Camera rental houses keep asking us for a radio-driven dolly: a low four-wheeled vehicle that carries a camera, steered from a desk or following a magnetic strip on the floor by itself, in both directions. Crews work on dry studio floors and pavement, and a breakdown costs them the shot. So any section has to swap on set without tools, and the parts must fit any other unit. No single load to carry should be over 20 kg. We expect to build 50 a year. It's a premium product, though not one where cost doesn't matter.

It carries 32 kg, with the payload's centre up to half a metre above its mount. The mount takes 3/8-16 camera screws and sits no higher than 280 mm. Accessories need 1/4-20 as well. Laden, it should reach 12 m/s, creep at 10 mm/s, climb a 1 in 12 ramp, and stop from 12 m/s within 30 m, also by itself if the radio drops out. It must turn in a 3 m circle and move diagonally without turning. I want 30 mm under it, and any wheel should take a 25 mm bump.

It has to pass a 750 mm doorway, be no longer than 1.3 m and weigh at most 55 kg without payload. It will get knocked: allow 300 N on the front, off centre. People will also lift it empty by one side. The strip is 25 mm wide and 1.2 mm thick, with stop markers 215 mm to its left, seen in the direction of travel. Power comes from the crews' own camera batteries: 21.6 V, 190 Wh, 25 A peak, 100 x 140 x 62 mm, 1.25 kg, with a keyed dovetail.

---

## What 75 kg at 12 m/s asks

I design for 43 kg plus 32 kg of payload: 75 kg, 736 N, or 184 N a wheel.

- Ramp: 736 x 0.083 = 61 N, plus about 15 N of rolling drag, makes 76 N.
- Stopping: 12² / (2 x 30) = 2.4 m/s², or 180 N.
- Tipping: with the vehicle's own centre taken at 0.15 m, the laden centre is (43 x 0.15 + 32 x 0.75) / 75 = 0.41 m up. Half the track is 272.5 mm, but on its springs it first leans about 4.4 degrees, which moves that centre 31 mm outward. So it tips at (272.5 - 31) / 406 = 0.6 g. The two outer wheels then carry 368 N each and push sideways with about 220 N.

## Three loads instead of one

| Choice | Taken | Rejected, and why |
|---|---|---|
| Body | Core and two identical drive ends | One chassis: 43 kg in one lump, and a fault stops all of it |
| Drive | One motor and differential per axle | Hub motors: four drives, each needing 4.4 N m without gears, and all unsprung. One central motor: a shaft through the battery room and both joints |
| Steering | Both axles, one servo each | Front only: the outer tyre's circle is over 4 m |
| Strip sensing | A row at each end | One row in the middle: a 1 degree heading error hardly shows there, but is 9 mm at 513 mm |

With a mean lock of 23.5 degrees on both axles, the path radius is 345 / tan 23.5° = 793 mm. The bumper's corner then sweeps a circle of about 2.45 m.

## A joint that opens by hand

Half the payload and about half of an 18 kg core bend each joint with 245 N x 119 mm = 29 N m, which pulls it open at the bottom. Two 3 kN quarter-turn clamps therefore sit low, 129 mm under the top edge of the contact face. They can hold 6,000 x 0.129 = 770 N m.

Two 12 mm pins locate the end. One finds a round hole and the other a 13 mm slot, so any end fits any core. The power and data socket floats 0.6 mm sideways and centres itself on its plug.

In the core, two 10 mm ribs carry the camera frame down to the floor plate. Packs slide in through four side doors.

## From 7,200 rpm to a creep

A 20:30 belt and a 15:45 bevel pair give 4.5:1. At 12 m/s the wheel turns at 1,175 rpm and the motor at 5,290. A motor of 7,200 rpm at 48 V does that down to about 35 V. The belt lets the motor lie over the gear case, under the deck.

| Per axle | Gives | Both axles at the tread | Needed |
|---|---|---|---|
| Rated | 5.6 N m | 115 N | 76 N on the ramp |
| Peak | 12 N m | 246 N | 180 N to stop |

One encoder count is 613 / (4.5 x 4,096) = 0.033 mm of travel, fine enough for creeping. Backlash is the harder problem: I estimate 2.5 degrees at the wheel, or 4 mm. One axle will pull lightly against the other to take it up.

The differential gives each wheel 6 N m at most. That puts 16 x 6,000 / (π x 8³) = 60 MPa of shear in the half shaft's 8 mm neck. The shaft slides in a sleeve to follow the suspension. Shims set the gear mesh.

## Wheels that steer and ride

Turning a laden tyre on the spot takes about 0.8 x 184 N x 46 mm = 6.8 N m. Two tyres, through a 36 mm crank and a 44 mm lever at the kingpin, ask 11.1 N m of the servo with the wheels straight. At full lock the levers are worse: 6.8 x (34 / 25 + 32 / 48) = 13.8 N m. It is rated at 12 and peaks at 20, so full lock on the spot draws on the peak. An idler crank and a cross link carry the motion to the other side.

Double wishbones give 148 x sin 11.5° = 29.5 mm of bump. The spring is about 10 N/mm, or 6 N/mm at the wheel, so the full payload sinks the vehicle 13 mm. Threaded collars, set for 32 kg, take that up with 10 mm of preload, and the model shows the vehicle at its laden height.

## Power in, braking energy out

Two packs in series make 43 V, and two such strings run in parallel through diodes. Limited to 7 A a drive, one string alone can feed both drives and the converter: 2 x 7 + 7.4 = 21.4 A of its 25 A.

The diodes keep braking energy out of the packs. At 12 m/s that is 24 N m x 123 rad/s = 3 kW. Two 1.5 ohm resistors take 2 x 54.5² / 1.5 = 4 kW, on finned sinks outside the core.

Radio loss, the stop button or a watchdog opens a safety relay. The drives then brake while the servos go on steering; after 6 s the power drops and the holding brakes close.

Looms hang in clips under the ribs' top beams. Each bumper has its own plug-in lead.

## Pieces for 50 vehicles

At this volume nothing justifies moulds or dies for the structure.

| Pieces | Material | Process and what it asks |
|---|---|---|
| Ribs, bulkheads, cases, nose, frame | 6061-T6 | Milled; rounded pocket corners |
| Floor, sides, roof plates, deck | 6061-T6 | Cut flat, then drilled and tapped |
| Arms, hub carriers, knuckles, cranks | 7075-T6 | Milled; arms and knuckles serve both sides |
| Doors, edge panels, lids | 5052-H32 | Laser-cut; panels have one bend |
| Shafts, cups, differential case | 42CrMo4 | Turned, then cross-drilled or milled |
| Hinge pins, spacers | Stainless 303 | Turned |
| Pods | PA12 | Printed |
| Bumper tray | ABS | Routed from plate |
| Bumper edging | Foam | Cut from sheet, glued |

Motors, drives, servos, all bevel gears, belts, bearings, dampers, rims, tyres, clamps and connectors are bought. The shafts are sized to the gears.

## Building it and opening it again

1. Set the differential in its case with shims, then add the tower, nose and pinion cartridge.
2. Add the belt case and motor, the skid plate with the steering, the corners and the deck.
3. Build the core up from its floor and close the roof.
4. Clamp on the ends, then fit wheels and bumpers.

On set, an end comes off with two levers, once its bumper lead is unplugged at the core. A hatch inside the camera frame opens the electronics.

## Check against the brief

| Target | Verdict |
|---|---|
| 32 kg payload | To be tested; the joints have ample margin |
| Payload centre 0.5 m up | To be tested; it tips at about 0.6 g, a 24.5 m radius at 12 m/s, so speed must be limited in curves: the controller is to cap the steering angle at each speed (not in the model yet), at first for half of that, a 49 m radius at 12 m/s, with the final margin to be found by test, and the speed on a strip must be set beforehand for its tightest curve, or the vehicle runs off it there |
| Mount at most 280 mm; threads | Met: 249 mm, or 262 mm empty with the collars set for the load, 3/8-16 and 1/4-20 |
| 12 m/s | By calculation, down to 35 V; to be tested |
| 10 mm/s | To be tested; backlash is the risk |
| 1 in 12 ramp | Met on rated torque |
| Stop within 30 m, also on radio loss | 22 m calculated, plus 1.2 m for a 0.1 s delay; to be tested |
| 3 m circle, diagonal travel | Circle met: about 2.45 m. Diagonal travel to be tested: the axles steer independently, but at full lock the two wheels of an axle stand at 27 and 20 degrees, so they scrub |
| 30 mm clearance | Met at rest: 36 mm with collars set for the load; set for the empty vehicle, they would leave only 23 mm under 32 kg. The collars therefore stay set for 32 kg; empty, it then rides 13 mm higher, without droop, and the sensors read the strip from further off |
| 25 mm bump | Met at steady speed straight ahead: 29.5 mm with collars set for the load, where collars set for the empty vehicle would leave 16.5 mm. Missed in full braking, which takes up about 12 mm at the leading wheels, and in curves at the steering cap, where half of 184 N more takes up about 15 mm at the outer ones. Must it take 25 mm then too? That asks for springs 15 / (29.5 - 25) = 3.3 times as stiff, which shake the camera more and which the model doesn't have |
| 750 mm door, 1.3 m length | Met: 640 mm over the edging, 1,138 mm |
| 55 kg | To be weighed; designed for 43 kg, though it may come to about 47 |
| Loads under 20 kg | Core with packs about 18 kg; to be weighed |
| Tool-free swap, parts that interchange | Met by clamps, pins and floating plug |
| 300 N knock | To be tested |
| Lift by one side | About 360 N on each of four M5 ledge screws; to be tested |
| Strip and markers, both ways | Sensors at both ends; to be tested, also empty, when they ride 13 mm higher |
| Crews' batteries | Met: four |
| 50 a year | Met by processes without dedicated moulds |
| Cost | Not costed; made and bought pieces must be priced for 50 a year before release |

Trade-offs I accept, except where marked open:

- The core has no gaskets, so it is for dry use only.
- The single outer shaft joints make wheel speed swing by up to 12% either way at full lock. Open: if a creeping shot shows it, they must become constant-velocity joints.
- With one axle at full bump and the other at full droop, a bumper comes within 8 mm of the floor, and a skid plate within 3 mm. Open: must the 30 mm hold in motion too? Then the whole body has to sit about 27 mm higher, which takes the sensors further from the strip and the empty vehicle's mount to 289 mm, over the 280 mm allowed.
- Hard, continuous shuttling heats the resistors, and the controller then cuts speed.

The cap on the steering angle holds up the release until it has been tried with 32 kg centred half a metre above the mount.

design.py (build123d, millimetres) builds the pieces and their assembly, and ends with product, the parts list, where each made piece names the folder of its shop programs. Its other words: bodies: what moves as one, the first standing still; joins: how the copies of a body hold; joints: a tree, each at 0 in the pose drawn; loops: pins that close a linkage; couples: gears, screws, belts and cables; rolls: how it runs on the floor; springs: their two ends; cables: drawn only; order: each copy with the way it comes from, and how far; show: about six seconds of the product at work; along: threaded on before the wire is fixed; beside: lies by the product; carries: the load of its use; yearly: how many are made in a year; spec: the ratings, loads, sizes and flows of such a product; drives: what moves each axis; tools: tool points with their payload. Part 1 of 4:

FILE: design.py
import math
from functools import cache

from build123d import *


# ---- Vehicle
AXLE_X = 345  # half the wheelbase
TYRE_R, TYRE_W, WHEEL_Y = 97.5, 80, 272.5
TREAD_DEPTH, TREAD_BLOCKS = 3, 36
RIM_R = 63  # bead seat
BELLY_Z = 40  # ground clearance
STRIP = (1500, 25, 1.2)  # one length of the guide strip
THIN, SHEET, PLATE, THICK = 2, 3, 4, 6  # sheet thicknesses
PLAY = 0.1  # end float of a pivot, each side
FIT = 0.03  # comes off a spigot or pin that slips into its bore
PRESS = 0.02  # comes off a seat that a dowel is pressed into
BEARING_PRESS = 0.01  # comes off the seat of a ball bearing, which a shoulder locates
RUN = 0.05  # comes off a journal that turns in a plain bore
SHIM = 0.5  # chosen from 0.3 to 0.8 when the gears are set
RING_CORD, RING_GROOVE = 1.5, (2, 1.2)  # O-rings, and the width and depth of their grooves

# ---- Core, from the floor under its middle
CORE_X, CORE_Y = 226, 158
CORE_TOP = 235
EDGE, EDGE_FLANGE, EDGE_BEND = 35, 16, 2  # the 45 degree edge panels
SEAM_X, SEAM = 103, 0.6
FLOOR_Z, ROOF_Z = BELLY_Z + PLATE, CORE_TOP - PLATE
SIDE_Y = CORE_Y - THIN - PLATE  # inner face of a side plate
SIDE_TOP, ROOF_Y = 197, 121.2
ROOF_SCREW_X, ROOF_SCREW_Y, CLEAT_SCREW_X = (123, 220), 115, 98
CLEAT_END, CLEAT_W = 131, 12
BULKHEAD_T, RIB_T, RIB_X = 12, 10, 82
WALL_X = (-CORE_X + BULKHEAD_T / 2, -RIB_X, RIB_X, CORE_X - BULKHEAD_T / 2)
FLOOR_SCREW_Y, SIDE_SCREW_Z = (-110, 0, 110), (62, 150)
LEDGE_Z, LEDGE_T, LEDGE_Y, LEDGE_CORNER = 170, 12, 185, 19
LEDGE_SCREW_X = (-195, -60, 60, 195)
RAIL_X, RAIL_W, RAIL_T, RAIL_BEVEL = 205, 18, 10, 2
RAIL_SCREW_X = (-180, -103, 103, 180)
PANEL_SCREW_Z, SHORT_PANEL_PITCH, LONG_PANEL_PITCH = 189, 84, 140
SHORT_PANEL_X = (SEAM_X + CORE_X) / 2
FRAME, FRAME_CORNER, FRAME_SLOPE = (190, 265, 14), 11, (17.5, 8)
RECESS, HATCH, HATCH_SCREW = (136, 206), (120, 190), (61, 96)
FRAME_SCREW_Y, FRAME_HOLE = 75, (60, 124)
BATTERY, BATTERY_X, BATTERY_Y, DOCK_T = (100, 140, 62), 151, 10, 19
DOCK_SCREW_Y, DOCK_SEAT = (40, 115), 11
DOCK_L, DOCK_FLARE, DOCK_KEY = 125, (15, 3, 2), (10, 4, 2.5)  # length; the mouth's length, widening and drop; the key's offset, width and height
DOOR, DOOR_Z, DOOR_WAY, DOOR_SCREW_Z = (122, 100), 92, (103, 70.6), 42
POWER_BOARD, POWER_AT = (146, 98), (0, 98)
POWER_TERMINALS = {"supply": (0, -38), "front": (50, -38), "rear": (-50, -38), "front dump": (60, 12), "rear dump": (-60, 12), "converter": (51, 42), "control": (-40, 42)}  # on the power board
DUMP_PEG, DUMP_PEG_D = (5.33, -5.62), 1.8  # locating peg of a Molex Mega-Fit header, from the middle of its pins
CONTROL_BOARD, CONTROL_AT = (146, 70), (0, 8)
POD_BOARD, POD_BOARD_AT = (56, 46), (148, 22)
BOARD_T, BOARD_R, BOARD_HOLE, BOARD_INSET, STANDOFF_L, STANDOFF_D = 1.6, 2, 3.2, 5, 12, 4.2
CONTACTOR_AT, FUSE_AT, CONVERTER_AT, DIODES_AT = (-38, -62), (36, -80), (0, -122), (36, -46)
CONTACTOR_PITCH, FUSE_PITCH, CONVERTER_PITCH, DIODES_PITCH = 56, 58, 110, 30
RESISTOR, RESISTOR_PITCH, RESISTOR_EAR = (128, 60, 8), 140, 5
RESISTOR_WAY, RESISTOR_WAY_D = -52, 22  # its leads enter the core through a side plate
SINK_L, SINK_BASE, SINK_Z, SINK_GAP = 172, 3, 100, 12  # a heat sink stands off each side plate, under the ledge
FIN_T, FIN_H, FIN_PITCH, FINS, FIN_LANE = 1.2, 14, 5, 11, 9  # fins each side of the middle, and the one that is left out for the screws
RELAY, RELAY_PITCH, RELAY_Z = (76, 45, 111), 88, 176
RECEIVER, STOP_ANTENNA, STOP_ANTENNA_AT = (76, 45, 26), (46, 16, 1), (-40, 17)  # the remote stop; its antenna sticks inside the pod's back wall
RIB_WINDOW_TOP, LOOM_Y, LOOM_D, LOOM_REACH = 213, 47, 14, 14  # the looms hang in clips under the ribs' top beams
POD_X, POD_Y, POD_H, POD_WALL = (108, 174), (-97, 94), 38, 3
POD_CREST, POD_EAVE, POD_STEP_Y, POD_SHELF = 147, 27, 46, 28
POD_SCREWS = [(115, -84), (115, 36), (160, -88), (165, 87)]
SOCKET_Y, SOCKET_H = [33 - 26 * k for k in range(5)], 13
SOCKET_THREAD = (16, 1.5)  # mounting thread of an IEC 61076-2-101 M12 socket
STOP_AT, BUTTON_X, BUTTON_Y = (149, 69), 123, (60, 78)
POD_WAY = (135, -20)  # cable hole under the pod
RADIO_X, RADIO_Y, RADIO_H, ANTENNA_AT = (134, 204), (112, 146), 14, (191, 136)
RADIO_SCREWS, RADIO_WAY = [(140, 116.5), (198, 116.5)], (155, 117)
POD_WAY_D, RADIO_WAY_D = 28, 5

# ---- Drive end, from the middle of its axle; +X points away from the core
FACE_X = CORE_X - AXLE_X  # coupling face
SKID_Z, SKID_T = FLOOR_Z - TYRE_R, 8  # top of the skid plate, which carries the steering
DECK_Z = 111.5  # underside of the deck
DECK_X, DECK_Y, DECK_GRID = (-116, 29), 118, 25
DECK_M4_X, DECK_M4_Y, CLIP_REACH = (-30, -93), 78, 11  # a clip under the first holds the bumper's lead
DECK_SCREW_X, BEARER_Y, BEARER = (-98, -23), 30, (12, 14)
BEARER_START = -105
CASE_X, CASE_Y, CASE_Z, CASE_BORE = (-45, 49), 30, 45, 72
CASE_SCREWS = [(y, z) for y in (-20, 20) for z in (-37, 37)]
CASE_DOWEL_Z, CAP_D, CAP_PCD, CAP_T, CAP_RING_Y, OIL_PLUG_R = 38, 88, 80, 6, 26, 28
TOWER_T, ARM_PLATE_T = 12, 10
TOWER_X, ARM_PLATE_X = CASE_X[1] + TOWER_T, CASE_X[0] - ARM_PLATE_T  # their outer faces
SKID_SCREWS = [(x, side * y) for x, y in ((-104, 20), (CASE_X[0] - ARM_PLATE_T / 2, 34), (CASE_X[1] + TOWER_T / 2, 34)) for side in (1, -1)]
BELT_CASE_T, WING_T, WING_Y, BELT_FLOOR = 30, 10, 58, 7
MOTOR_X = FACE_X + BELT_CASE_T
PULLEY_X = MOTOR_X - BELT_FLOOR  # where the pulleys' hubs begin
MOTOR_Z, MOTOR_D, MOTOR_PCD, MOTOR_PILOT = 77.1, 60, 40, 26  # centres of a 280 mm belt
MOTOR_SLIDE, MOTOR_SEAT = 3, 2.6  # travel of the motor to tension the belt, and depth of its screws' seats
BELT_PITCH, BELT_W, MOTOR_TEETH, PULLEY_TEETH = 5, 15, 20, 30  # HTD 5M
PULLEY_L, PULLEY_BORE, PULLEY_SEAT, KEY_AT = 20, 10, 17, 8
COVER_SCREWS = [(side * 28.5, z) for side in (1, -1) for z in (-30, 96)]
COUPLING_Y, COUPLING_PIN_Z, PLUG_Z = 47, -38, 72
COUPLING_SLOT = (13, 12.05)  # one pin finds a round hole in the core and the other this slot, so that any end fits any core, warm or cold
CLAMP_Y, CLAMP_Z, CLAMP_EAR = 102, -18, 13  # low on the coupling face, which the payload pulls open at the bottom
CLAMP_SHANK, CLAMP_STUD, CLAMP_SOCKET, CLAMP_FLANGE = 14, 8, 18, (26, 3)
PLUG, PLUG_PITCH, PLUG_NOSE = (14, 34), 46, 8
SOCKET_FLOAT, SOCKET_SPARE, FLOAT_SCREW = 0.6, 1.5, 4  # sideways play, depth left under the plug's nose, and the shoulders that it floats on
DRIVE_X, DRIVE_SCREW_X = (-80, 0), (-70, -10)
DRIVE_SOCKETS = {"supply": (-55, 83, 10, 14), "signal": (-50, 70, 12, 8), "motor": (-16, MOTOR_Z, 14, 14), "encoder": (-16, 92, 12, 8)}  # place and size on its outer face
SERVO_CLIP = (-27, 40)  # holds the servo's lead on the belt case
GEAR_M, PINION_TEETH, CROWN_TEETH, GEAR_FACE = 1.5, 15, 45, 10
DIFF_M, SPIDER_TEETH, SIDE_TEETH, DIFF_FACE = 1.25, 12, 18, 4.5
DIFF_D, DIFF_BORE, DIFF_PCD, DIFF_ROOM = 43, 29, 36, 11.55
SPIDER_SEAT, SPIDER_POCKET, SPIDER_WASHER = 15, (18, 6.5), 1  # a flat seat, its width and floor, and a thrust washer behind each spider gear
CROWN_Y, DIFF_BEARING_Y, DIFF_END_Y = (13, 17), 22, 36
SIDE_GEAR_Y, CUP_FLATS, O_RING_Y, O_RING_D = (5.6, 7.6, 11), 9, 27, 9.6  # face, socket floor and back
PINION_BACK, PINION_PIN, PINION_BEARING_X = 44, 39.5, (-46, PULLEY_X + 6)
PINION_BORE, PINION_HUB_BORE, PINION_STEP = 8, 10, 33  # under its teeth and at the cross pin, and where the one ends in the other
CARRIER_NOSE, CARRIER_PILOT, CARRIER_D, CARRIER_FLANGE, CARRIER_PCD = -40, 30, 32, (50, 4), 41
CARRIER_RING_X, PINION_SEAL, PINION_SEAL_X = -42.5, (15, 21, 3), -52.5
INNER_JOINT_Y, KINGPIN_Y = 60, 236
CUP_D, CUP_BORE, CUP_JOURNAL, BARREL_D, JOINT_PIN = 24, 17, 12 - RUN, 9, 4
SLEEVE_D, SLEEVE_END_Y, SLIDE_D, SLIDE_L, SLIDE_PIN_Y = 16, 132, 10, 36, 124  # where the half shaft slides in its sleeve
BOOT_GROOVE, BOOT_WALL, BOOT_LIP, BOOT_BITE = (5, 0.7), 1.6, 1, 0.15  # width and depth of the groove under each collar; the collar's wall, its lips, and its squeeze each side
BOOT_BAND = (4, 0.5)  # clamps a collar into its groove
JOINT_COLLARS, SLIDE_COLLARS, OUTER_COLLARS = (-11.5, 28.5), (-21.5, 12.5), (-6, 23.5)  # along each boot, from the inner joint, the sleeve's mouth and the kingpin

# ---- Suspension and steering
ARM_Z, ARM_T = 45, 16  # arms above and below the axle
LOWER_Y, UPPER_Y, OUTER_Y = 60, 74, 208  # hinge lines
PIN_D, BUSH_D, BUSH_L, BUSH_FLANGE = 8, 10, 7.5, 1
TONGUE_X, HUB_X = 9, 18
LUG_X = (CASE_X[0] + BUSH_FLANGE + PLAY, CASE_X[1] - BUSH_FLANGE - PLAY)
LOWER_ARM_FRONT = 43
KNUCKLE_Z, KNUCKLE_END, JAW_Z = 27, 38.5, 38
HUB_BEARING, HUB_SPACER = 13, 8  # first bearing from the kingpin
HEX_AF, HEX_Y, RIM_WEB = 24, (276, 286), 4  # 24 mm wheel hexagon
HEX_KEY_Y = 279
DAMPER_X, DAMPER_TOP, DAMPER_FOOT = 28, (131, 105), (184, -ARM_Z)
DAMPER_L = math.dist(DAMPER_TOP, DAMPER_FOOT)
DAMPER_EYE, COLLAR_AT, SEAT_AT = 10, 56, 128  # along the damper from its top eye; the collars are set for 32 kg of payload
SPRING_WIRE, SPRING_D, SPRING_COILS, SPRING_FREE = 4, 39, 6, 95
BUMP, DROOP = 11.5, 5  # degrees at the lower arm: 30 mm and 13 mm at the wheel
SERVO_X, SERVO_Y, SERVO_D, SERVO_PCD, HORN_PCD = -83, 62, 46, 36, 18
CRANK_Z, CRANK_T, CRANK_BOSS, CRANK_L, LINK_L = 5, 8, 8, 36, 18
LINK_SCREW_L = 16
LINK_SEAT = LINK_SCREW_L - BUSH_L - 2 * PLAY  # the shoulder stands this deep in the crank
STEER_ARM, BALL_W, ROD_END_L = (-44, -20), 12, 27  # from the kingpin
BALL_SCREW_HOLE = 5.1  # the inner ball's screw goes up through the crank
BALL_SPACER = 3  # lets the tie rod tilt through the whole bump
ROD_Z = CRANK_Z + CRANK_T + BALL_SPACER + BALL_W / 2
ROD_IN, ROD_OUT = (SERVO_X + CRANK_L, SERVO_Y), (STEER_ARM[0], KINGPIN_Y + STEER_ARM[1])
ROD_L = math.dist(ROD_IN, ROD_OUT)
STEER_LOCK = 27  # at the crank: 27 degrees at the inner wheel and 20 at the outer
IDLER_SCREW_L, POST_BORE, POST_FLANGE = 50, 20, 8  # the shoulder stands this deep in the post
IDLER_HUB = IDLER_SCREW_L - POST_BORE - 2 * (BUSH_FLANGE + PLAY)
POST_TOP = CRANK_Z + CRANK_T - IDLER_HUB - BUSH_FLANGE - PLAY

# ---- Guards and sensor bumper
NOSE_Z, NOSE_X, NOSE_SCREW, DROP_BOLT = (24, 52), 123, (43, 44), (20, 43)
GUARD_X, GUARD_HOLE_X, GUARD_HOLE_Y, GUARD_DOWEL_Y = (96, 121), 110, (37, 62, 87, 112), 12
TIE_DROP, TIE_TURN = 5.5, 25  # a cable tie in the last hole of each front guard carries the spare lead: how far under the guard, and at what angle
MOUNT_Z, MOUNT_T, DROP_SCREW, DROP_FRONT, DROP_BOLT_SEAT = NOSE_Z[1] + THICK, 6, (132, 8), 141, 6.5
MOUNT_BLOCK, MOUNT_BEVEL = (85, 125, 30, 16), 4  # from, to, half its width, height
DROP_Y, FOOT_X, FOOT_HOLE, FOOT_BEND = 28, 163, 16.5, 4
BUMPER_SCREWS = [(169, -20), (169, 20)]  # up through the lid into the drop arm
LID_Z, TRAY_H, TRAY_FLOOR = -19.5, 25, 3  # top of the lid: the tray stands 50 over the floor, and 8 at full bump and pitch
BUMPER_BACK, LID_BACK, BUMPER_FRONT, EDGING_W, EDGING_T = 131, 140, 206, 18, 20
SWEEP_Y, SWEEP_R, SWEEP_ANGLE = 175, 182, 46.5  # the swept tips
LID_SCREWS = [(x, side * y) for side in (1, -1) for x, y in ((148, 283), (147, 210), (189, 166), (147, 70), (189, 49))]
SENSOR_BOARD, SENSOR_X, SENSOR_POST, SENSOR_SCREW_Y = (200, 26), 168, 4, (-95, 0, 95)
BUMPER_SOCKET_Y, BUMPER_SOCKET_Z = -140, 12
TRAY_WALL, WEEP, WEEP_D = 14, (150, 110), 3  # the lid laps the back wall by 5, and two holes drain the floor
MARKER, MARKER_AT, MARKER_PITCH = (24, 16, 12), (170, 215), 36  # over the lane of the stop markers, beside the strip

# ---- Standard parts
UNC_3_8, UNC_1_4 = 9.525, 6.35  # camera threads 3/8-16 and 1/4-20
PITCH = {3: 0.5, 4: 0.7, 5: 0.8, 6: 1, 8: 1.25, 12: 1.75, UNC_3_8: 25.4 / 16, UNC_1_4: 25.4 / 20}
CLEAR = {3: 3.4, 4: 4.5, 5: 5.5, 6: 6.6, 8: 9}
KEY_AF = {3: 2.5, 4: 3, 5: 4, 6: 5, 8: 6}
CAP_HEAD = {3: 5.5, 4: 7, 5: 8.5, 6: 10}  # ISO 4762
BUTTON_HEAD = {3: 5.7, 4: 7.6, 5: 9.5, 6: 10.5}  # ISO 7380
CLINCH_D = 6.4  # hole for an M5 clinch nut
SUNK_HEAD = 2.24  # ISO 10642, times the thread
SHOULDER = {4: (3, 7, 7, 3), 6: (5, 9.5, 10, 4.5), 8: (6, 11, 13, 5.5)}  # ISO 7379: thread, its length, head, its height
BEARINGS = {6901: (12, 24, 6), 6902: (15, 28, 7), 6805: (25, 37, 7)}
X, Y, Z = Vector(1, 0, 0), Vector(0, 1, 0), Vector(0, 0, 1)
SIDES = (1, -1)


# ---- Features

def at(point, way=Z, across=None):
    """A place at point whose Z runs along way, and whose X along across."""
    return Location(Plane(point, x_dir=across or (Y if abs(way.X) > 0.9 else X), z_dir=way))


def circle_of(diameter, count=4, start=45):
    return [(diameter / 2 * math.cos(a), diameter / 2 * math.sin(a)) for a in (math.radians(start + 360 * k / count) for k in range(count))]


def rect(a0, a1, b0, b1, radius=0):
    return [(a0, b0, radius), (a1, b0, radius), (a1, b1, radius), (a0, b1, radius)]


def centred(size, radius=0, middle=(0, 0)):
    return rect(middle[0] - size[0] / 2, middle[0] + size[0] / 2, middle[1] - size[1] / 2, middle[1] + size[1] / 2, radius)


def other_side(corners, axis=0):
    return [(-a, b, *r) if axis == 0 else (a, -b, *r) for a, b, *r in reversed(corners)]


def symmetric(half, axis=0):
    return half + other_side(half, axis)


def outline(plane, corners):
    """A sketch through corners (a, b), or (a, b, radius) where one is rounded."""
    corners = [c for k, c in enumerate(corners) if math.dist(c[:2], corners[k - 1][:2]) > 1e-6]
    points, runs = [Vector(*c[:2]) for c in corners], []
    for k, corner in enumerate(corners):
        here, radius = points[k], corner[2] if len(corner) > 2 else 0
        back, on = (points[k - 1] - here).normalized(), (points[(k + 1) % len(points)] - here).normalized()
        half = math.radians(back.get_angle(on)) / 2
        reach = radius / math.tan(half)
        runs.append((here + back * reach, here + (back + on).normalized() * (radius / math.sin(half) - radius), here + on * reach) if radius else (here,))
    with BuildSketch(plane) as sketch:
        with BuildLine():
            for before, run in zip(runs[-1:] + runs, runs):
                if (run[0] - before[-1]).length > 1e-6:
                    Line(before[-1], run[0])
                if len(run) == 3:
                    ThreePointArc(*run)
        make_face()
    return sketch.sketch


def pad(plane, corners, start, end, mode=Mode.ADD):
    extrude(outline(plane.offset(start), corners), end - start, dir=plane.z_dir, mode=mode)


def pocket(plane, corners, start, end):
    pad(plane, corners, start, end, Mode.SUBTRACT)


def spin(profile, mode=Mode.ADD):
    """Revolves corners (radius, z) about Z."""
    revolve(outline(Plane.XZ, profile), Axis.Z, mode=mode)


def rod(diameter, start, end, place=Location(), mode=Mode.ADD):
    with Locations(place * Pos(0, 0, (start + end) / 2)):
        Cylinder(diameter / 2, abs(end - start), mode=mode)


def stepped(*steps):
    """The flank of a turned piece from steps (diameter, start, end, chamfer at start, chamfer at end)."""
    flank = []
    for diameter, start, end, *breaks in steps:
        first, last = (*breaks, 0, 0)[:2]
        r, way = diameter / 2, math.copysign(1, end - start)
        flank += [(r - first, start), (r, start + way * abs(first))] if first else [(r, start)]
        flank += [(r, end - way * abs(last)), (r - last, end)] if last else [(r, end)]
    return flank


def ring_seat(diameter, start, end, middle, lead=0):
    """The steps of a spigot or journal with an O-ring groove at middle."""
    width, depth = RING_GROOVE
    return [(diameter, start, middle - width / 2, lead), (round(diameter, 1) - 2 * depth, middle - width / 2, middle + width / 2), (diameter, middle + width / 2, end)]


def boot_groove(diameter, middle):
    """The step of a shaft in which a boot's bead lies."""
    width, depth = BOOT_GROOVE
    return (diameter - 2 * depth, middle - width / 2, middle + width / 2)


def boot_seat(diameter, start, end, middles, first=0, last=0):
    """The steps of a shaft with a groove for a boot at each of middles, and the chamfers at its ends."""
    steps = []
    for groove in (boot_groove(diameter, middle) for middle in middles):
        steps += [(diameter, start, groove[1], first), groove]
        start, first = groove[2], 0
    return steps + [(diameter, start, end, 0, last)]


def shaft(*steps):
    flank = stepped(*steps)
    spin([(0, flank[0][1]), *flank, (0, flank[-1][1])])


def sleeve(outside, inside):
    """A hollow turned piece; a negative chamfer opens a bore's mouth."""
    spin(stepped(*outside) + stepped(*inside)[::-1])


def sink(flank, points, out):
    """Cuts a hole of flank (radius, depth) at each point of a face that looks along out."""
    with BuildPart(mode=Mode.PRIVATE) as cutter, Locations(Location()):
        spin([(0, 0), *[(r, -depth) for r, depth in flank], *([(0, -flank[-1][1])] if flank[-1][0] else [])])
    add([at(point, out) * cutter.part for point in points], mode=Mode.SUBTRACT)


def drill_point(diameter, depth):
    return [(diameter / 2, depth), (0, depth + diameter / 2 / math.tan(math.radians(70)))]


def drilled(diameter, points, out, depth, blind=False):
    sink([(diameter / 2, 0), *(drill_point(diameter, depth) if blind else [(diameter / 2, depth)])], points, out)


def reamed(diameter, points, out, depth, blind=False, lead=0.4):
    r = diameter / 2
    sink([(r + lead, 0), (r, lead), (r, depth), *([(r - 0.1, depth), *drill_point(diameter - 0.2, depth + 1)] if blind else [])], points, out)


def tapped(m, points, out, depth):
    """A blind thread; its core hole goes three pitches deeper."""
    core = m - PITCH[m]
    sink([(m / 2, 0), (m / 2, depth), (core / 2, depth), *drill_point(core, depth + 3 * PITCH[m])], points, out)


def threaded(d, points, out, depth, pitch=None):
    """A thread right through; pitch if it is a fine one."""
    sink([(d / 2, 0), (d / 2, depth)], points, out)


def countersunk(m, points, out, depth):
    head = SUNK_HEAD * m / 2
    sink([(head, 0), (CLEAR[m] / 2, head - CLEAR[m] / 2), (CLEAR[m] / 2, depth)], points, out)


def counterbored(m, points, out, depth, head_depth):
    head = CAP_HEAD[m] / 2 + 0.5
    sink([(head, 0), (head, head_depth), (CLEAR[m] / 2, head_depth), (CLEAR[m] / 2, depth)], points, out)


def keyseat(width, length, middle, shaft_d, depth):
    """DIN 6885 seat on the +X side of a shaft along Z."""
    pocket(Plane.YZ, centred((width, length), width / 2, (0, middle)), shaft_d / 2 - depth, shaft_d)


def hexagon(across_flats):
    return circle_of(across_flats / math.cos(math.radians(30)), 6, 0)


def bent_section(base, leg, angle, t, radius):
    """One bend, seen along it: the base runs to -a from the outer corner, the leg rises at angle."""
    c, s, inner = math.cos(math.radians(angle)), math.sin(math.radians(angle)), t * math.tan(math.radians(angle / 2))
    return [(-base, 0), (0, 0, radius + t), (leg * c, leg * s), (leg * c - t * s, leg * s + t * c), (-inner, t, radius), (-base, t)]


def board_holes(size, middle=(0, 0)):
    return [(middle[0] + a * (size[0] / 2 - BOARD_INSET), middle[1] + b * (size[1] / 2 - BOARD_INSET)) for a in SIDES for b in SIDES]


def pair(middle, pitch):
    return [(middle[0] + side * pitch / 2, middle[1]) for side in SIDES]


def lifted(points, z):
    return [(x, y, z) for x, y in points]


def on_x(x, points):
    return [(x, y, z) for y, z in points]


BAYS = [(a, b) for b in SIDES for a in SIDES]
FLOOR_SCREWS = [(x, y) for x in WALL_X for y in FLOOR_SCREW_Y]
DOCK_SCREWS = [(a * BATTERY_X, b * y) for a, b in BAYS for y in DOCK_SCREW_Y]
STANDOFFS = board_holes(POWER_BOARD, POWER_AT) + board_holes(CONTROL_BOARD, CONTROL_AT)
GEAR_SCREWS = pair(CONTACTOR_AT, CONTACTOR_PITCH) + pair(FUSE_AT, FUSE_PITCH) + pair(CONVERTER_AT, CONVERTER_PITCH) + pair(DIODES_AT, DIODES_PITCH)
PANEL_SCREW_X = [x for middle, pitch in ((-SHORT_PANEL_X, SHORT_PANEL_PITCH), (0, LONG_PANEL_PITCH), (SHORT_PANEL_X, SHORT_PANEL_PITCH)) for x, _ in pair((middle, 0), pitch)]
FRAME_SCREWS = [(a * RIB_X, b * FRAME_SCREW_Y) for a, b in BAYS]
HATCH_SCREWS = [(a * HATCH_SCREW[0], b * HATCH_SCREW[1]) for a, b in BAYS]
CLEAT_SCREWS = [(a * CLEAT_SCREW_X, b * ROOF_SCREW_Y) for a, b in BAYS]
ROOF_SCREWS = [(x, side * ROOF_SCREW_Y) for x in ROOF_SCREW_X for side in SIDES]
POD_STANDOFFS = board_holes(POD_BOARD, POD_BOARD_AT)
RELAY_SCREWS = [(LOOM_Y, RELAY_Z + side * RELAY_PITCH / 2) for side in SIDES]
SINK_SCREWS = [(a * RESISTOR_PITCH / 2, b * FIN_LANE * FIN_PITCH) for a, b in BAYS]
CLAMPS = [(side * CLAMP_Y, CLAMP_Z) for side in SIDES]
CARRIER_SCREWS = circle_of(CARRIER_PCD)
DROP_BOLTS = [(side * DROP_BOLT[0], DROP_BOLT[1]) for side in SIDES]
MARKER_SCREWS = [(MARKER_AT[0], MARKER_AT[1] + side * MARKER_PITCH / 2) for side in SIDES]
PLUG_SCREWS = [(-COUPLING_Y, PLUG_Z + side * PLUG_PITCH / 2) for side in SIDES]
COUPLING_PINS = [(side * COUPLING_Y, COUPLING_PIN_Z) for side in SIDES]
CASE_DOWELS = [(0, side * CASE_DOWEL_Z) for side in SIDES]
HINGE_PINS = [(side * y, z) for side in SIDES for y, z in ((LOWER_Y, -ARM_Z), (UPPER_Y, ARM_Z))]
MOTOR_SCREWS = [(y, MOTOR_Z + z) for y, z in circle_of(MOTOR_PCD)]
SERVO_SCREWS, POST_SCREWS = ([(SERVO_X + x, side * SERVO_Y + y) for x, y in circle_of(SERVO_PCD)] for side in SIDES)
HORN_SCREWS = circle_of(HORN_PCD, 6, 30)
DECK_SCREWS = [(x, side * BEARER_Y) for x in DECK_SCREW_X for side in SIDES]
BEARER_Z = DECK_Z - BEARER[1] / 2
FOOT_SCREWS = [(FOOT_X, side * (DROP_Y + FOOT_HOLE)) for side in SIDES]
SENSOR_HOLE_Y, SENSOR_PLUG, MARKER_PLUG = -8, (90, 3), (76, -6)  # on the sensor board
TRAY_Z = LID_Z - SHEET - TRAY_H


# ---- Core

def make_core_floor():
    with BuildPart() as part:
        pad(Plane.XY, centred((2 * CORE_X, 2 * SIDE_Y - 0.4), 1), 0, PLATE)
        countersunk(5, lifted(FLOOR_SCREWS, 0), -Z, PLATE)
        threaded(4, lifted(DOCK_SCREWS + GEAR_SCREWS, PLATE), Z, PLATE)
        drilled(STANDOFF_D, lifted(STANDOFFS, PLATE), Z, PLATE)
    return part.part


def wall_section():
    knee = CORE_Y + CORE_TOP - EDGE - THIN * math.sqrt(2) - 0.3  # y + z under the edge panels
    return symmetric([(SIDE_Y, FLOOR_Z), (SIDE_Y, knee - SIDE_Y), (knee - ROOF_Z, ROOF_Z)])


def tap_wall_edges():
    tapped(5, [(0, y, FLOOR_Z) for y in FLOOR_SCREW_Y], -Z, 10)
    for side in SIDES:
        tapped(5, [(0, side * SIDE_Y, z) for z in SIDE_SCREW_Z], Y * side, 10)


def make_core_bulkhead():
    """The coupling face looks along +X."""
    face, back = BULKHEAD_T / 2, -BULKHEAD_T / 2
    raised = lambda points: [(y, z + TYRE_R) for y, z in points]
    with BuildPart() as part:
        pad(Plane.YZ, wall_section(), back, face)
        bay = [(66, 98, 8), (134, 98, 8), (134, 200, 8), (114, 220, 8), (66, 220, 8)]
        for corners in (bay, other_side(bay), rect(-30, 30, 62, 220, 8)):
            pocket(Plane.YZ, corners, back, face - 3)
        pocket(Plane.YZ, centred((PLUG[0] + 2, PLUG[1] + 2), 4, (-COUPLING_Y, PLUG_Z + TYRE_R)), back, face)
        hole, slot = raised(COUPLING_PINS)
        reamed(12, on_x(face, [hole]), X, BULKHEAD_T, lead=0.8)
        pocket(Plane.YZ, centred(COUPLING_SLOT, COUPLING_SLOT[1] / 2, slot), back, face)
        reamed(CLAMP_SOCKET - PRESS, on_x(back, raised(CLAMPS)), -X, BULKHEAD_T)
        tapped(3, on_x(back, raised(PLUG_SCREWS)), -X, 8)
        tapped(4, on_x(back, RELAY_SCREWS), -X, 7.5)
        tapped(4, [(0, side * ROOF_SCREW_Y, ROOF_Z) for side in SIDES], Z, 7.5)
        tap_wall_edges()
    return part.part


def make_core_rib():
    """Carries the payload from the central frame to the floor"""
    with BuildPart() as part:
        pad(Plane.YZ, wall_section(), -RIB_T / 2, RIB_T / 2)
        window = [(82, 61, 8), (135, 61, 8), (135, 198, 8), (120, RIB_WINDOW_TOP, 8), (82, RIB_WINDOW_TOP, 8)]
        for corners in (window, other_side(window), rect(-68, 68, 61, RIB_WINDOW_TOP, 12)):
            pocket(Plane.YZ, corners, -RIB_T / 2, RIB_T / 2)
        tapped(6, [(0, side * FRAME_SCREW_Y, ROOF_Z) for side in SIDES], Z, 15)
        threaded(4, [(0, side * (LOOM_Y - LOOM_REACH), ROOF_Z) for side in SIDES], Z, ROOF_Z - RIB_WINDOW_TOP)
        tap_wall_edges()
    return part.part


def make_core_side():
    """Lies flat with its outer face up, Y being the height"""
    with BuildPart() as part:
        pad(Plane.XY, rect(-CORE_X, CORE_X, BELLY_Z, SIDE_TOP, 1), 0, PLATE)
        for side in SIDES:
            pocket(Plane.XY, centred(DOOR_WAY, 3, (side * BATTERY_X, DOOR_Z)), 0, PLATE)
        drilled(RESISTOR_WAY_D, [(RESISTOR_WAY, SINK_Z, PLATE)], Z, PLATE)
        threaded(4, [(x, SINK_Z + z, PLATE) for x, z in SINK_SCREWS], Z, PLATE)
        drilled(CLEAR[5], [(x, z, PLATE) for x in WALL_X for z in SIDE_SCREW_Z], Z, PLATE)
        drilled(CLEAR[5], [(x, LEDGE_Z + LEDGE_T / 2, PLATE) for x in LEDGE_SCREW_X], Z, PLATE)
        threaded(4, [(x, PANEL_SCREW_Z, PLATE) for x in PANEL_SCREW_X] + [(a * BATTERY_X, DOOR_Z + b * DOOR_SCREW_Z, PLATE) for a, b in BAYS], Z, PLATE)
    return part.part


def sink_section():
    """The comb of the extrusion, as (across, up); its middle and two lanes have no fin."""
    fins = [k * FIN_PITCH for k in range(1, FINS + 1) if k != FIN_LANE]
    comb = [(y + side * FIN_T / 2, z) for y in fins for side, z in ((-1, SINK_BASE), (-1, SINK_BASE + FIN_H), (1, SINK_BASE + FIN_H), (1, SINK_BASE))]
    return symmetric([*comb[:-1], (comb[-1][0], 0)])


def make_heat_sink():
    """Carries a dump resistor on its back; its fins lie along the travel, in the wind under the ledge"""
    with BuildPart() as part:
        pad(Plane.YZ, sink_section(), -SINK_L / 2, SINK_L / 2)
        drilled(CLEAR[4], lifted(SINK_SCREWS + pair((0, 0), RESISTOR_PITCH), 0), -Z, SINK_BASE)
    return part.part


def make_core_top():
    """The middle of the roof, under the central frame."""
    with BuildPart() as part:
        pad(Plane.XY, centred((2 * SEAM_X - SEAM, 2 * ROOF_Y), 1), 0, PLATE)
        pocket(Plane.XY, centred(HATCH, 16), 0, PLATE)  # service hatch
        drilled(CLEAR[6], lifted(FRAME_SCREWS, PLATE), Z, PLATE)
        threaded(3, lifted(HATCH_SCREWS, PLATE), Z, PLATE)
        countersunk(3, lifted(CLEAT_SCREWS, PLATE), Z, PLATE)
    return part.part


def roof_end():
    pad(Plane.XY, rect(SEAM_X + SEAM / 2, CORE_X, -ROOF_Y, ROOF_Y, 1), 0, PLATE)
    countersunk(4, lifted(ROOF_SCREWS, PLATE), Z, PLATE)


def make_roof_panel():
    with BuildPart() as part:
        roof_end()
        pocket(Plane.XY, rect(CORE_X - 19, CORE_X - 4, -0.1, 0.1), PLATE - 0.3, PLATE)  # centre line, to set the vehicle over the strip
    return part.part


def make_pod_panel():
    """Lifts off with both pods and their board, on three plugs."""
    with BuildPart() as part:
        roof_end()
        pocket(Plane.XY, rect(116, 167, 50, 82.5, 4), 0, PLATE)  # for the backs of the buttons
        rod(RADIO_WAY_D, 0, PLATE, Pos(RADIO_WAY), Mode.SUBTRACT)
        pocket(Plane.XY, rect(RADIO_WAY[0] - 2, RADIO_WAY[0] + 2, RADIO_WAY[1], ROOF_Y), 0, PLATE)  # the radio's lead is laid in from the edge with its plug on
        for diameter, points in ((4, POD_SCREWS), (3.4, RADIO_SCREWS), (STANDOFF_D, POD_STANDOFFS), (POD_WAY_D, [POD_WAY])):
            drilled(diameter, lifted(points, PLATE), Z, PLATE)
    return part.part


def make_roof_cleat():
    """Bridges a seam of the roof from below, its end against the rib"""
    with BuildPart() as part:
        pad(Plane.XY, rect(RIB_X + RIB_T / 2 + 0.3, CLEAT_END, -CLEAT_W / 2, CLEAT_W / 2, 1), -THICK / 2, THICK / 2)
        threaded(3, [(CLEAT_SCREW_X, 0, THICK / 2)], Z, THICK)
        threaded(4, [(ROOF_SCREW_X[0], 0, THICK / 2)], Z, THICK)
    return part.part


PANEL_SLOPE = EDGE * math.sqrt(2)
PANEL_HOLE = CORE_TOP - EDGE - PANEL_SCREW_Z  # from the bend's outer corner


def edge_panel(length, pitch):
    """The slope lies flat with its outer face down."""
    leg = (Y + Z).normalized()
    with BuildPart() as part:
        pad(Plane.YZ, bent_section(PANEL_SLOPE, EDGE_FLANGE, 45, THIN, EDGE_BEND), -length / 2, length / 2)
        drilled(CLEAR[4], [leg * PANEL_HOLE + X * (side * pitch / 2) for side in SIDES], (Y - Z).normalized(), THIN)
    return part.part


def make_long_edge_panel():
    return edge_panel(2 * SEAM_X - SEAM, LONG_PANEL_PITCH)


def make_short_edge_panel():
    return edge_panel(CORE_X - SEAM_X - SEAM, SHORT_PANEL_PITCH)


def make_ledge():
    root = SIDE_Y + PLATE
    with BuildPart() as part:
        pad(Plane.XY, symmetric([(CORE_X, root), (CORE_X, LEDGE_Y - LEDGE_CORNER, 2), (CORE_X - LEDGE_CORNER, LEDGE_Y, 2)]), 0, LEDGE_T)
        for start, end in ((-172, -111), (-95, -68), (-52, 52), (68, 95), (111, 172)):  # lightened underneath; the outer two are the finger grips
            pocket(Plane.XY, rect(start, end, root + 4, LEDGE_Y - 4, 6), 0, LEDGE_T - 3)
        threaded(5, [(x, LEDGE_Y - RAIL_W / 2, LEDGE_T) for x in RAIL_SCREW_X], Z, LEDGE_T)
        tapped(5, [(x, root, LEDGE_T / 2) for x in LEDGE_SCREW_X], -Y, 12)
    return part.part


def make_side_rail():
    with BuildPart() as part:
        pad(Plane.XY, centred((2 * RAIL_X, RAIL_W)), 0, RAIL_T)
        chamfer(part.edges().filter_by(Axis.X).group_by(Axis.Z)[-1], RAIL_BEVEL)
        counterbored(5, [(x, 0, RAIL_T) for x in RAIL_SCREW_X], Z, RAIL_T, 5.5)
    return part.part


def make_battery_door():
    with BuildPart() as part:
        pad(Plane.XY, centred(DOOR, 5), 0, THIN)
        drilled(CLEAR[4], [(0, side * DOOR_SCREW_Z, THIN) for side in SIDES], Z, THIN)
    return part.part


def make_door_pad():
    """Presses the pack onto its contacts"""
    with BuildPart() as part:
        pad(Plane.XY, centred((80, 40), 5), 0, 8)
    return part.part


def make_central_frame():
    x, y, height = FRAME[0] / 2, FRAME[1] / 2, FRAME[2]
    with BuildPart() as part:
        pad(Plane.XY, symmetric([(x - FRAME_CORNER, -y), (x, FRAME_CORNER - y), (x, y - FRAME_CORNER), (x - FRAME_CORNER, y)]), 0, height)
        slope = [(y - FRAME_SLOPE[0], height), (y, height - FRAME_SLOPE[1]), (y, height)]
        for corners in (slope, other_side(slope)):
            pocket(Plane.YZ, corners, -x, x)
        pocket(Plane.XY, centred(RECESS, 4), 0, height)
        counterbored(6, lifted(FRAME_SCREWS, height), Z, height, 6.5)
        threaded(6, [(a * FRAME_HOLE[0], b * FRAME_HOLE[1], height) for a, b in BAYS], Z, height)
        threaded(UNC_3_8, [(a * RIB_X, b * 37.5, height) for a, b in BAYS], Z, height)  # 3/8-16 for the column or head
    return part.part


def make_recess_panel():
    """Covers the service hatch, and lifts out through the central frame."""
    with BuildPart() as part:
        pad(Plane.XY, centred((RECESS[0] - 0.6, RECESS[1] - 0.6), 4), 0, SHEET)
        countersunk(3, lifted(HATCH_SCREWS, SHEET), Z, SHEET)
    return part.part


def pod_shape(inset):
    """The pod's outside, or with an inset the room in it."""
    (x0, x1), (y0, y1), top = (POD_X[0] + inset, POD_X[1] - inset), (POD_Y[0] + inset, POD_Y[1] - inset), POD_H - inset
    with BuildPart() as part:
        pad(Plane.XY, [(x0 + 12, y0, 3), (x1, y0, 2), (x1, y1, 2), (x0, y1, 2), (x0, y0 + 12, 3)], 0, top)
        pocket(Plane.XZ, [(POD_CREST, top), (x1, POD_EAVE - inset), (x1, top)], -POD_STEP_Y + 6, -y0)
        pocket(Plane.YZ, [(y0, top - 13), (y0 + 13, top), (y0, top)], x0, x1)
        bay = rect(x0, x1, POD_STEP_Y - inset, y1) if inset else [(x0 + 7, POD_STEP_Y + 6), (134, POD_STEP_Y + 6, 4), (143, POD_STEP_Y, 4), (x1, POD_STEP_Y), (x1, y1 - 4), (x0 + 7, y1 - 4)]
        pocket(Plane.XY, bay, POD_SHELF - inset, top)  # the stop button stands between two guard walls
    return part.part


def make_connector_pod():
    fall = math.degrees(math.atan2(POD_H - POD_EAVE, POD_X[1] - POD_CREST))
    with BuildPart() as part:
        add(pod_shape(0))
        add(pod_shape(POD_WALL), mode=Mode.SUBTRACT)
        for x, y in POD_SCREWS:
            rod(10, 0, POD_SHELF - 2, Pos(x, y))
        drilled(2.7, lifted(POD_SCREWS, 0), -Z, 13)
        drilled(22.4, [(*STOP_AT, POD_SHELF)], Z, POD_WALL)  # 22 mm panel hole
        drilled(12.3, [(BUTTON_X, y, POD_SHELF) for y in BUTTON_Y], Z, POD_WALL)
        drilled(SOCKET_THREAD[0] + 0.3, [(POD_X[1], y, SOCKET_H) for y in SOCKET_Y], X, POD_WALL)
        with Locations(*[Pos(POD_CREST, y, POD_H) * Rot(0, fall, 0) * Pos(17, 0, 0) for y in SOCKET_Y]):
            Box(18, 6, 1.6, mode=Mode.SUBTRACT)  # a label's seat over each socket
    return part.part


def make_radio_pod():
    """Sits over the edge of the core's top; Z is 0 on that top."""
    (x0, x1), (y0, y1), brink = RADIO_X, RADIO_Y, CORE_Y - EDGE + 0.4
    with BuildPart() as part:
        pad(Plane.YZ, [(y0, 0), (brink, 0), (y1, brink - y1), (y1, RADIO_H, 3), (y0 + 7, RADIO_H, 2), (y0, RADIO_H - 6, 2)], x0, x1)
        pocket(Plane.XY, rect(x0 + 2, x1 - 2, y0 + 9, y1 - 2, 2), brink - y1, RADIO_H - 2)
        pocket(Plane.XY, rect(x0 + 12, x1 - 12, y0 + 1.5, y0 + 10), 0, RADIO_H - 7)
        pocket(Plane.XY, rect(x0 + 6, x0 + 46, y1 - 18, y1 - 4, 1), RADIO_H - 0.6, RADIO_H)  # label seat
        drilled(10.4, [(*ANTENNA_AT, RADIO_H)], Z, 2)
        drilled(2.3, lifted(RADIO_SCREWS, 0), -Z, 8)
    return part.part


def bare_board(size, holes):
    with BuildPart() as part:
        pad(Plane.XY, centred(size, BOARD_R), 0, BOARD_T)
        drilled(BOARD_HOLE, lifted(holes, BOARD_T), Z, BOARD_T)
    return part.part


def make_power_board():
    with BuildPart() as part:
        add(bare_board(POWER_BOARD, board_holes(POWER_BOARD)))
        drilled(DUMP_PEG_D, [Vector(*POWER_TERMINALS[name], BOARD_T) + DUMP_PEG for name in ("front dump", "rear dump")], Z, BOARD_T)
    return part.part


def make_controller_board():
    return bare_board(CONTROL_BOARD, board_holes(CONTROL_BOARD))


def make_pod_board():
    return bare_board(POD_BOARD, board_holes(POD_BOARD))


def make_sensor_board():
    return bare_board(SENSOR_BOARD, [(x, SENSOR_HOLE_Y) for x in SENSOR_SCREW_Y])


# ---- Drive end: frame

def make_gear_case():
    """Holds 30 ml of gear oil; under the deck"""
    with BuildPart() as part:
        pad(Plane.XZ, rect(*CASE_X, -CASE_Z, CASE_Z), -CASE_Y, CASE_Y)
        for side in SIDES:
            reamed(CASE_BORE, [(0, side * CASE_Y, 0)], Y * side, CASE_Y + 1, lead=0.5)
            tapped(4, [(x, side * CASE_Y, z) for x, z in circle_of(CAP_PCD)], Y * side, 11.5)
        reamed(CARRIER_PILOT, [(CASE_X[0], 0, 0)], -X, 14, lead=0.5)
        tapped(3, on_x(CASE_X[0], CARRIER_SCREWS), -X, 7)
        for x, out in zip(CASE_X, (-X, X)):
            tapped(5, on_x(x, CASE_SCREWS), out, 12)
            reamed(4 - PRESS, on_x(x, CASE_DOWELS), out, 7, blind=True)
    return part.part


def make_bearing_cap():
    """Seats for a 6805 bearing, which slips in, and a 25 x 32 x 4 lip seal. Its oil hole lies at the top on one side and at the bottom on the other"""
    _, seat, width = BEARINGS[6805]
    back, flange, face = DIFF_BEARING_Y + width, CASE_Y + SHIM, CASE_Y + CAP_T
    with BuildPart() as part:
        sleeve([*ring_seat(CASE_BORE - FIT, DIFF_BEARING_Y, flange, CAP_RING_Y, 0.8), (CAP_D, flange, face, 0, 0.5)],
               [(seat + BEARING_PRESS, DIFF_BEARING_Y, back, -0.5), (34, back, back + 1), (32, back + 1, back + 5, -0.3), (27, back + 5, face)])
        drilled(CLEAR[4], lifted(circle_of(CAP_PCD), face), Z, face - flange)
        threaded(4, lifted(circle_of(CAP_PCD, 2, 0), face), Z, face - flange)  # to jack it off
        threaded(8, [(0, OIL_PLUG_R, face)], Z, face - DIFF_BEARING_Y, pitch=1)
    return part.part


def flange_shim(outside, pilot, m, screws):
    with BuildPart() as part:
        sleeve([(outside, 0, SHIM)], [(pilot + 0.4, 0, SHIM)])
        drilled(CLEAR[m], lifted(screws, SHIM), Z, SHIM)
    return part.part


def make_cap_shim():
    """The two together set the differential's end float, and their difference the backlash"""
    return flange_shim(CAP_D, CASE_BORE, 4, circle_of(CAP_PCD))


def make_pinion_shim():
    """Sets the pinion's mounting distance"""
    return flange_shim(CARRIER_FLANGE[0], CARRIER_PILOT, 3, CARRIER_SCREWS)


def lower_wing(waist):
    return [(LOWER_Y + 9, SKID_Z, 8), (LOWER_Y + 9, -36, 8), (waist, -28, 8)]

def make_arm_bulkhead():
    """Holds the inner ends of the hinge pins; the steering passes its waist"""
    with BuildPart() as part:
        pad(Plane.YZ, symmetric([*lower_wing(29), (29, 37.5, 6), (UPPER_Y + 10, 37.5, 8.5), (UPPER_Y + 10, 55, 8.5), (44, 55, 8), (26, CASE_Z, 8)]), 0, ARM_PLATE_T)
        reamed(CARRIER_D, [(0, 0, 0)], -X, ARM_PLATE_T, lead=0)
        drilled(CARRIER_FLANGE[0] + 1, [(ARM_PLATE_T, 0, 0)], X, CARRIER_FLANGE[1] + 2 * SHIM)  # clears the pinion carrier's flange on its thickest shim
        drilled(CLEAR[5], on_x(ARM_PLATE_T, CASE_SCREWS), X, ARM_PLATE_T)
        reamed(4.02, on_x(ARM_PLATE_T, CASE_DOWELS), X, ARM_PLATE_T)
        reamed(PIN_D, on_x(ARM_PLATE_T, HINGE_PINS), X, ARM_PLATE_T)
        tapped(5, [(ARM_PLATE_T / 2, y, SKID_Z) for _, y in SKID_SCREWS[2:4]], -Z, 10)
    return part.part


def make_shock_tower():
    tip, top = DAMPER_TOP[0] + 9, DAMPER_TOP[1] + 9
    with BuildPart() as part:
        pad(Plane.YZ, symmetric([*lower_wing(36), (36, 12, 8), (56, 28, 8), (UPPER_Y + 11, 35, 9), (UPPER_Y + 14, 70, 12), (tip, 95, 8), (tip, top, 8), (22, top, 4), (16, 98, 6)]), 0, TOWER_T)
        window = [(34, 58, 6), (72, 58, 6), (76, 78, 8), (122, 103, 5.5), (46, 103, 6), (34, 88, 6)]
        for corners in (window, other_side(window), rect(-22, 22, 58, 87, 8)):
            pocket(Plane.YZ, corners, 0, TOWER_T)
        pocket(Plane.YZ, rect(-24, 24, -26, 16, 8), 4, TOWER_T)
        counterbored(5, on_x(TOWER_T, CASE_SCREWS + [(side * BEARER_Y, BEARER_Z) for side in SIDES]), X, TOWER_T, 5.5)
        drilled(CLEAR[6], [(TOWER_T, side * y, z) for side in SIDES for y, z in (DAMPER_TOP, NOSE_SCREW)], X, TOWER_T)
        reamed(4.02, on_x(0, CASE_DOWELS), -X, TOWER_T)
        reamed(PIN_D, on_x(TOWER_T, HINGE_PINS), X, TOWER_T)
        tapped(5, [(TOWER_T / 2, y, SKID_Z) for _, y in SKID_SCREWS[4:]], -Z, 10)
    return part.part


BELT_COVER = (70, 142), (0, 34)  # size and middle


def make_belt_case():
    """The coupling face is at X = 0"""
    room, shoulder = BELT_CASE_T - BELT_FLOOR, DECK_Z - BEARER[1]
    with BuildPart() as part:
        ear = [(CLAMP_Y + CLAMP_EAR, CLAMP_Z + side * (CLAMP_EAR + 3), CLAMP_EAR) for side in (-1, 1)]
        pad(Plane.YZ, symmetric([(WING_Y + 10, SKID_Z, 10), *ear, (WING_Y, 30, 10), (WING_Y, DECK_Z, 5)]), 0, WING_T)
        pad(Plane.YZ, symmetric([(31, SKID_Z), (31, -32, 6), (34, -24, 6), (34, 50, 6), (37, 76, 6), (37, shoulder), (20.5, shoulder, 3.5), (20.5, DECK_Z)]), WING_T, BELT_CASE_T)
        pocket(Plane.YZ, symmetric([(29, -29, 28), (29, 8, 30), (21, 60, 30), (21, MOTOR_Z + 22, 8)]), 0, room)
        pocket(Plane.YZ, centred((BELT_COVER[0][0] + 0.6, BELT_COVER[0][1] + 0.6), 6, BELT_COVER[1]), 0, THIN + 0.1)
        pocket(Plane.YZ, centred((PLUG[0] + 1, PLUG[1] + 1), 4, (-COUPLING_Y, PLUG_Z)), 0, WING_T)
        reamed(CARRIER_PILOT, [(BELT_CASE_T, 0, 0)], X, BELT_FLOOR, lead=0.5)
        for width, middles, end in ((MOTOR_PILOT + 0.1, [(0, MOTOR_Z)], BELT_CASE_T), (CLEAR[4], MOTOR_SCREWS, BELT_CASE_T), (BUTTON_HEAD[4] + 0.9, MOTOR_SCREWS, room + MOTOR_SEAT)):
            for middle in middles:  # the motor slides in these slots
                pocket(Plane.YZ, centred((width, width + MOTOR_SLIDE), width / 2, middle), room, end)
        tapped(3, on_x(THIN + 0.1, COVER_SCREWS), -X, 5)
        reamed(12, on_x(0, COUPLING_PINS), -X, WING_T)
        drilled(CLAMP_SHANK, on_x(0, CLAMPS), -X, WING_T)
        tapped(4, [(BELT_CASE_T, *SERVO_CLIP)], X, 6.5)
        tapped(3, on_x(WING_T, PLUG_SCREWS), X, 7)
        tapped(5, [(x - FACE_X, y, SKID_Z) for x, y in SKID_SCREWS[:2]], -Z, 10)
        tapped(6, [(x - FACE_X, y, shoulder) for x, y in DECK_SCREWS[:2]], Z, 12)
    return part.part


def make_belt_cover():
    with BuildPart() as part:
        pad(Plane.XY, centred(BELT_COVER[0], 6, BELT_COVER[1]), 0, THIN)
        countersunk(3, lifted(COVER_SCREWS, 0), -Z, THIN)
    return part.part


def make_coupling_pin():
    """Pressed into the belt case; its tapered end finds the core"""
    with BuildPart() as part:
        spin([(0, 0), *stepped((12.04, 0, WING_T, 0.5)), (6 - FIT / 2, WING_T + 1), (6 - FIT / 2, WING_T + 13), (4, WING_T + 18), (0, WING_T + 18)])
    return part.part


def make_skid_plate():
    """Ties the belt case to the gear case, and takes the moments of the servo and the idler"""
    with BuildPart() as part:
        pad(Plane.XY, symmetric([(TOWER_X, 46, 6), (-56, 46, 4), (-58, 86, 10), (-107, 86, 10), (-107, WING_Y, 4), (FACE_X + 0.3, WING_Y, 2)], 1), 0, SKID_T)
        countersunk(5, lifted(SKID_SCREWS, 0), -Z, SKID_T)
        countersunk(4, lifted(SERVO_SCREWS + POST_SCREWS, 0), -Z, SKID_T)
    return part.part


def make_deck_bearer():
    w, h = BEARER
    with BuildPart() as part:
        pad(Plane.XY, rect(BEARER_START, CASE_X[1], -w / 2, w / 2), -h / 2, h / 2)
        drilled(CLEAR[6], [(DECK_SCREW_X[0], 0, h / 2)], Z, h)
        threaded(6, [(DECK_SCREW_X[1], 0, h / 2)], Z, h)
        threaded(4, [(x, w / 2, 0) for x in DRIVE_SCREW_X], Y, w)
        tapped(5, [(CASE_X[1], 0, 0)], X, 12)
    return part.part


def make_deck():
    (x0, x1), g = DECK_X, DECK_GRID
    inner = [(x0, 54, 1), (x0 + 7, 57, 2), (x0 + 7, 85, 2), (x0, 88, 1)]
    outer = [(x1 - 34, DECK_Y, 4), (x1, 95, 4), (x1, 56, 1), (x1 - 3, 53, 1), (x1, 50, 1), (x1, 4, 1)]
    with BuildPart() as part:
        pad(Plane.XY, [*inner, (x0, 95, 1), (x0 + 26, 95, 3), (x0 + 26, DECK_Y, 3), *outer, (x1 - 5, 0, 1), *other_side(outer, 1), (x0, -DECK_Y, 3), *other_side(inner, 1)], 0, THICK)  # the clamp lever shows in the notch
        for side in SIDES:
            pocket(Plane.XY, centred((64, 6), 1.5, (-53, side * 110.5)), 0, THICK)  # strap slots
            pocket(Plane.XY, centred((6, 33), 1.5, (18, side * 70.5)), 0, THICK)
        countersunk(6, lifted(DECK_SCREWS, THICK), Z, THICK)
        threaded(UNC_3_8, lifted([(0, 0), (-2 * g, 0), (-4 * g, 0), (0, 4 * g), (0, -4 * g), (-4 * g, -4 * g)], THICK), Z, THICK)  # 3/8-16
        threaded(UNC_1_4, lifted([(-k * g, row * 2 * g) for k in (1, 3) for row in range(-2, 3)] + [(-2 * g, side * 4 * g) for side in SIDES], THICK), Z, THICK)  # 1/4-20
        threaded(4, [(x, side * DECK_M4_Y, THICK) for x in DECK_M4_X for side in SIDES], Z, THICK)
    return part.part


# ---- Drive end: drive line

def make_pinion_carrier():
    """Two 6901 bearings with a lip seal between them; its flange is screwed to the gear case over a shim"""
    _, seat, width = BEARINGS[6901]
    flange, step, end, shoulder = SHIM - CASE_X[0], -MOTOR_X - SHIM, -PULLEY_X, width - PINION_BEARING_X[0]
    back, seal_end = flange + CARRIER_FLANGE[1], PINION_SEAL[2] - PINION_SEAL_X
    with BuildPart() as part:
        sleeve([*ring_seat(CARRIER_PILOT - FIT, -CARRIER_NOSE, flange, -CARRIER_RING_X, 0.5), (CARRIER_FLANGE[0], flange, back), (CARRIER_D - 0.3, back, step), (CARRIER_PILOT - FIT, step, end, 0, 0.5)],
               [(seat - BEARING_PRESS, -CARRIER_NOSE, shoulder, -0.5), (PINION_SEAL[1], shoulder, seal_end, -0.3), (19, seal_end, end - width), (seat - BEARING_PRESS, end - width, end, 0, -0.5)])
        countersunk(3, lifted(CARRIER_SCREWS, back), Z, CARRIER_FLANGE[1])
    return part.part


def make_pinion_shaft():
    bore, _, width = BEARINGS[6901]
    collar, hub = -PINION_BEARING_X[0], -PULLEY_X
    with BuildPart() as part:
        shaft((PINION_BORE - FIT, 27, PINION_STEP + 0.5, 0.5), (PINION_HUB_BORE - FIT, PINION_STEP + 0.5, PINION_BACK, 0.5), (15, PINION_BACK, collar), (bore, collar, hub - 0.3, 0, 0.4), (PULLEY_BORE - FIT, hub - 0.3, hub + PULLEY_SEAT - 0.5, 0, 0.5))
        keyseat(3, 10, hub + KEY_AT, PULLEY_BORE, 1.8)
        reamed(3 - PRESS, [(PINION_HUB_BORE / 2, 0, PINION_PIN)], X, PINION_HUB_BORE, lead=0)
        tapped(4, [(0, 0, hub + PULLEY_SEAT - 0.5)], Z, 10)
    return part.part


def spacer(outside, inside, length):
    with BuildPart() as part:
        sleeve([(outside, 0, length, 0.3, 0.3)], [(inside, 0, length)])
    return part.part


def make_pinion_spacer():
    return spacer(PINION_SEAL[0], 12.05, PINION_BEARING_X[0] - PINION_BEARING_X[1] - BEARINGS[6901][2])  # the lip seal runs on it


def diff_journal():
    return [(27.5, DIFF_BEARING_Y - 1, DIFF_BEARING_Y), (BEARINGS[6805][0], DIFF_BEARING_Y, DIFF_END_Y, 0, 0.8)]


def make_differential_case():
    with BuildPart() as part:
        sleeve([(DIFF_D, -CROWN_Y[0], DIFF_ROOM + 3, 0.3, 1), (27.5, DIFF_ROOM + 3, DIFF_BEARING_Y), diff_journal()[1]],
               [(DIFF_BORE, -CROWN_Y[0], DIFF_ROOM, -0.4), (12, DIFF_ROOM, DIFF_END_Y, 0, -0.6)])
        pocket(Plane.XY, centred((2 * SPIDER_SEAT, SPIDER_POCKET[0]), 3.5), -CROWN_Y[0], SPIDER_POCKET[1])  # flat seats for the spider gears' washers
        reamed(5 - PRESS, [(DIFF_D / 2, 0, 0)], X, DIFF_D)
        tapped(3, lifted(circle_of(DIFF_PCD), -CROWN_Y[0]), -Z, 9)
    return part.part


def make_differential_cover():
    """Its spigot centres the crown wheel and the case"""
    with BuildPart() as part:
        sleeve([(DIFF_BORE - FIT, DIFF_ROOM, CROWN_Y[1], 0.5), (46, CROWN_Y[1], DIFF_BEARING_Y - 1, 0, 0.3), *diff_journal()], [(12, DIFF_ROOM, DIFF_END_Y, 0, -0.6)])
        countersunk(3, lifted(circle_of(DIFF_PCD), DIFF_BEARING_Y - 1), Z, DIFF_BEARING_Y - 1 - CROWN_Y[1])
    return part.part


CUP_GROOVES, STUB_GROOVES = [INNER_JOINT_Y + JOINT_COLLARS[0]], [-OUTER_COLLARS[0]]  # for the boots, along each piece
SLEEVE_GROOVES = [JOINT_COLLARS[1], SLEEVE_END_Y + SLIDE_COLLARS[0] - INNER_JOINT_Y]
SHAFT_GROOVES = [OUTER_COLLARS[1], KINGPIN_Y - SLEEVE_END_Y - SLIDE_COLLARS[1]]
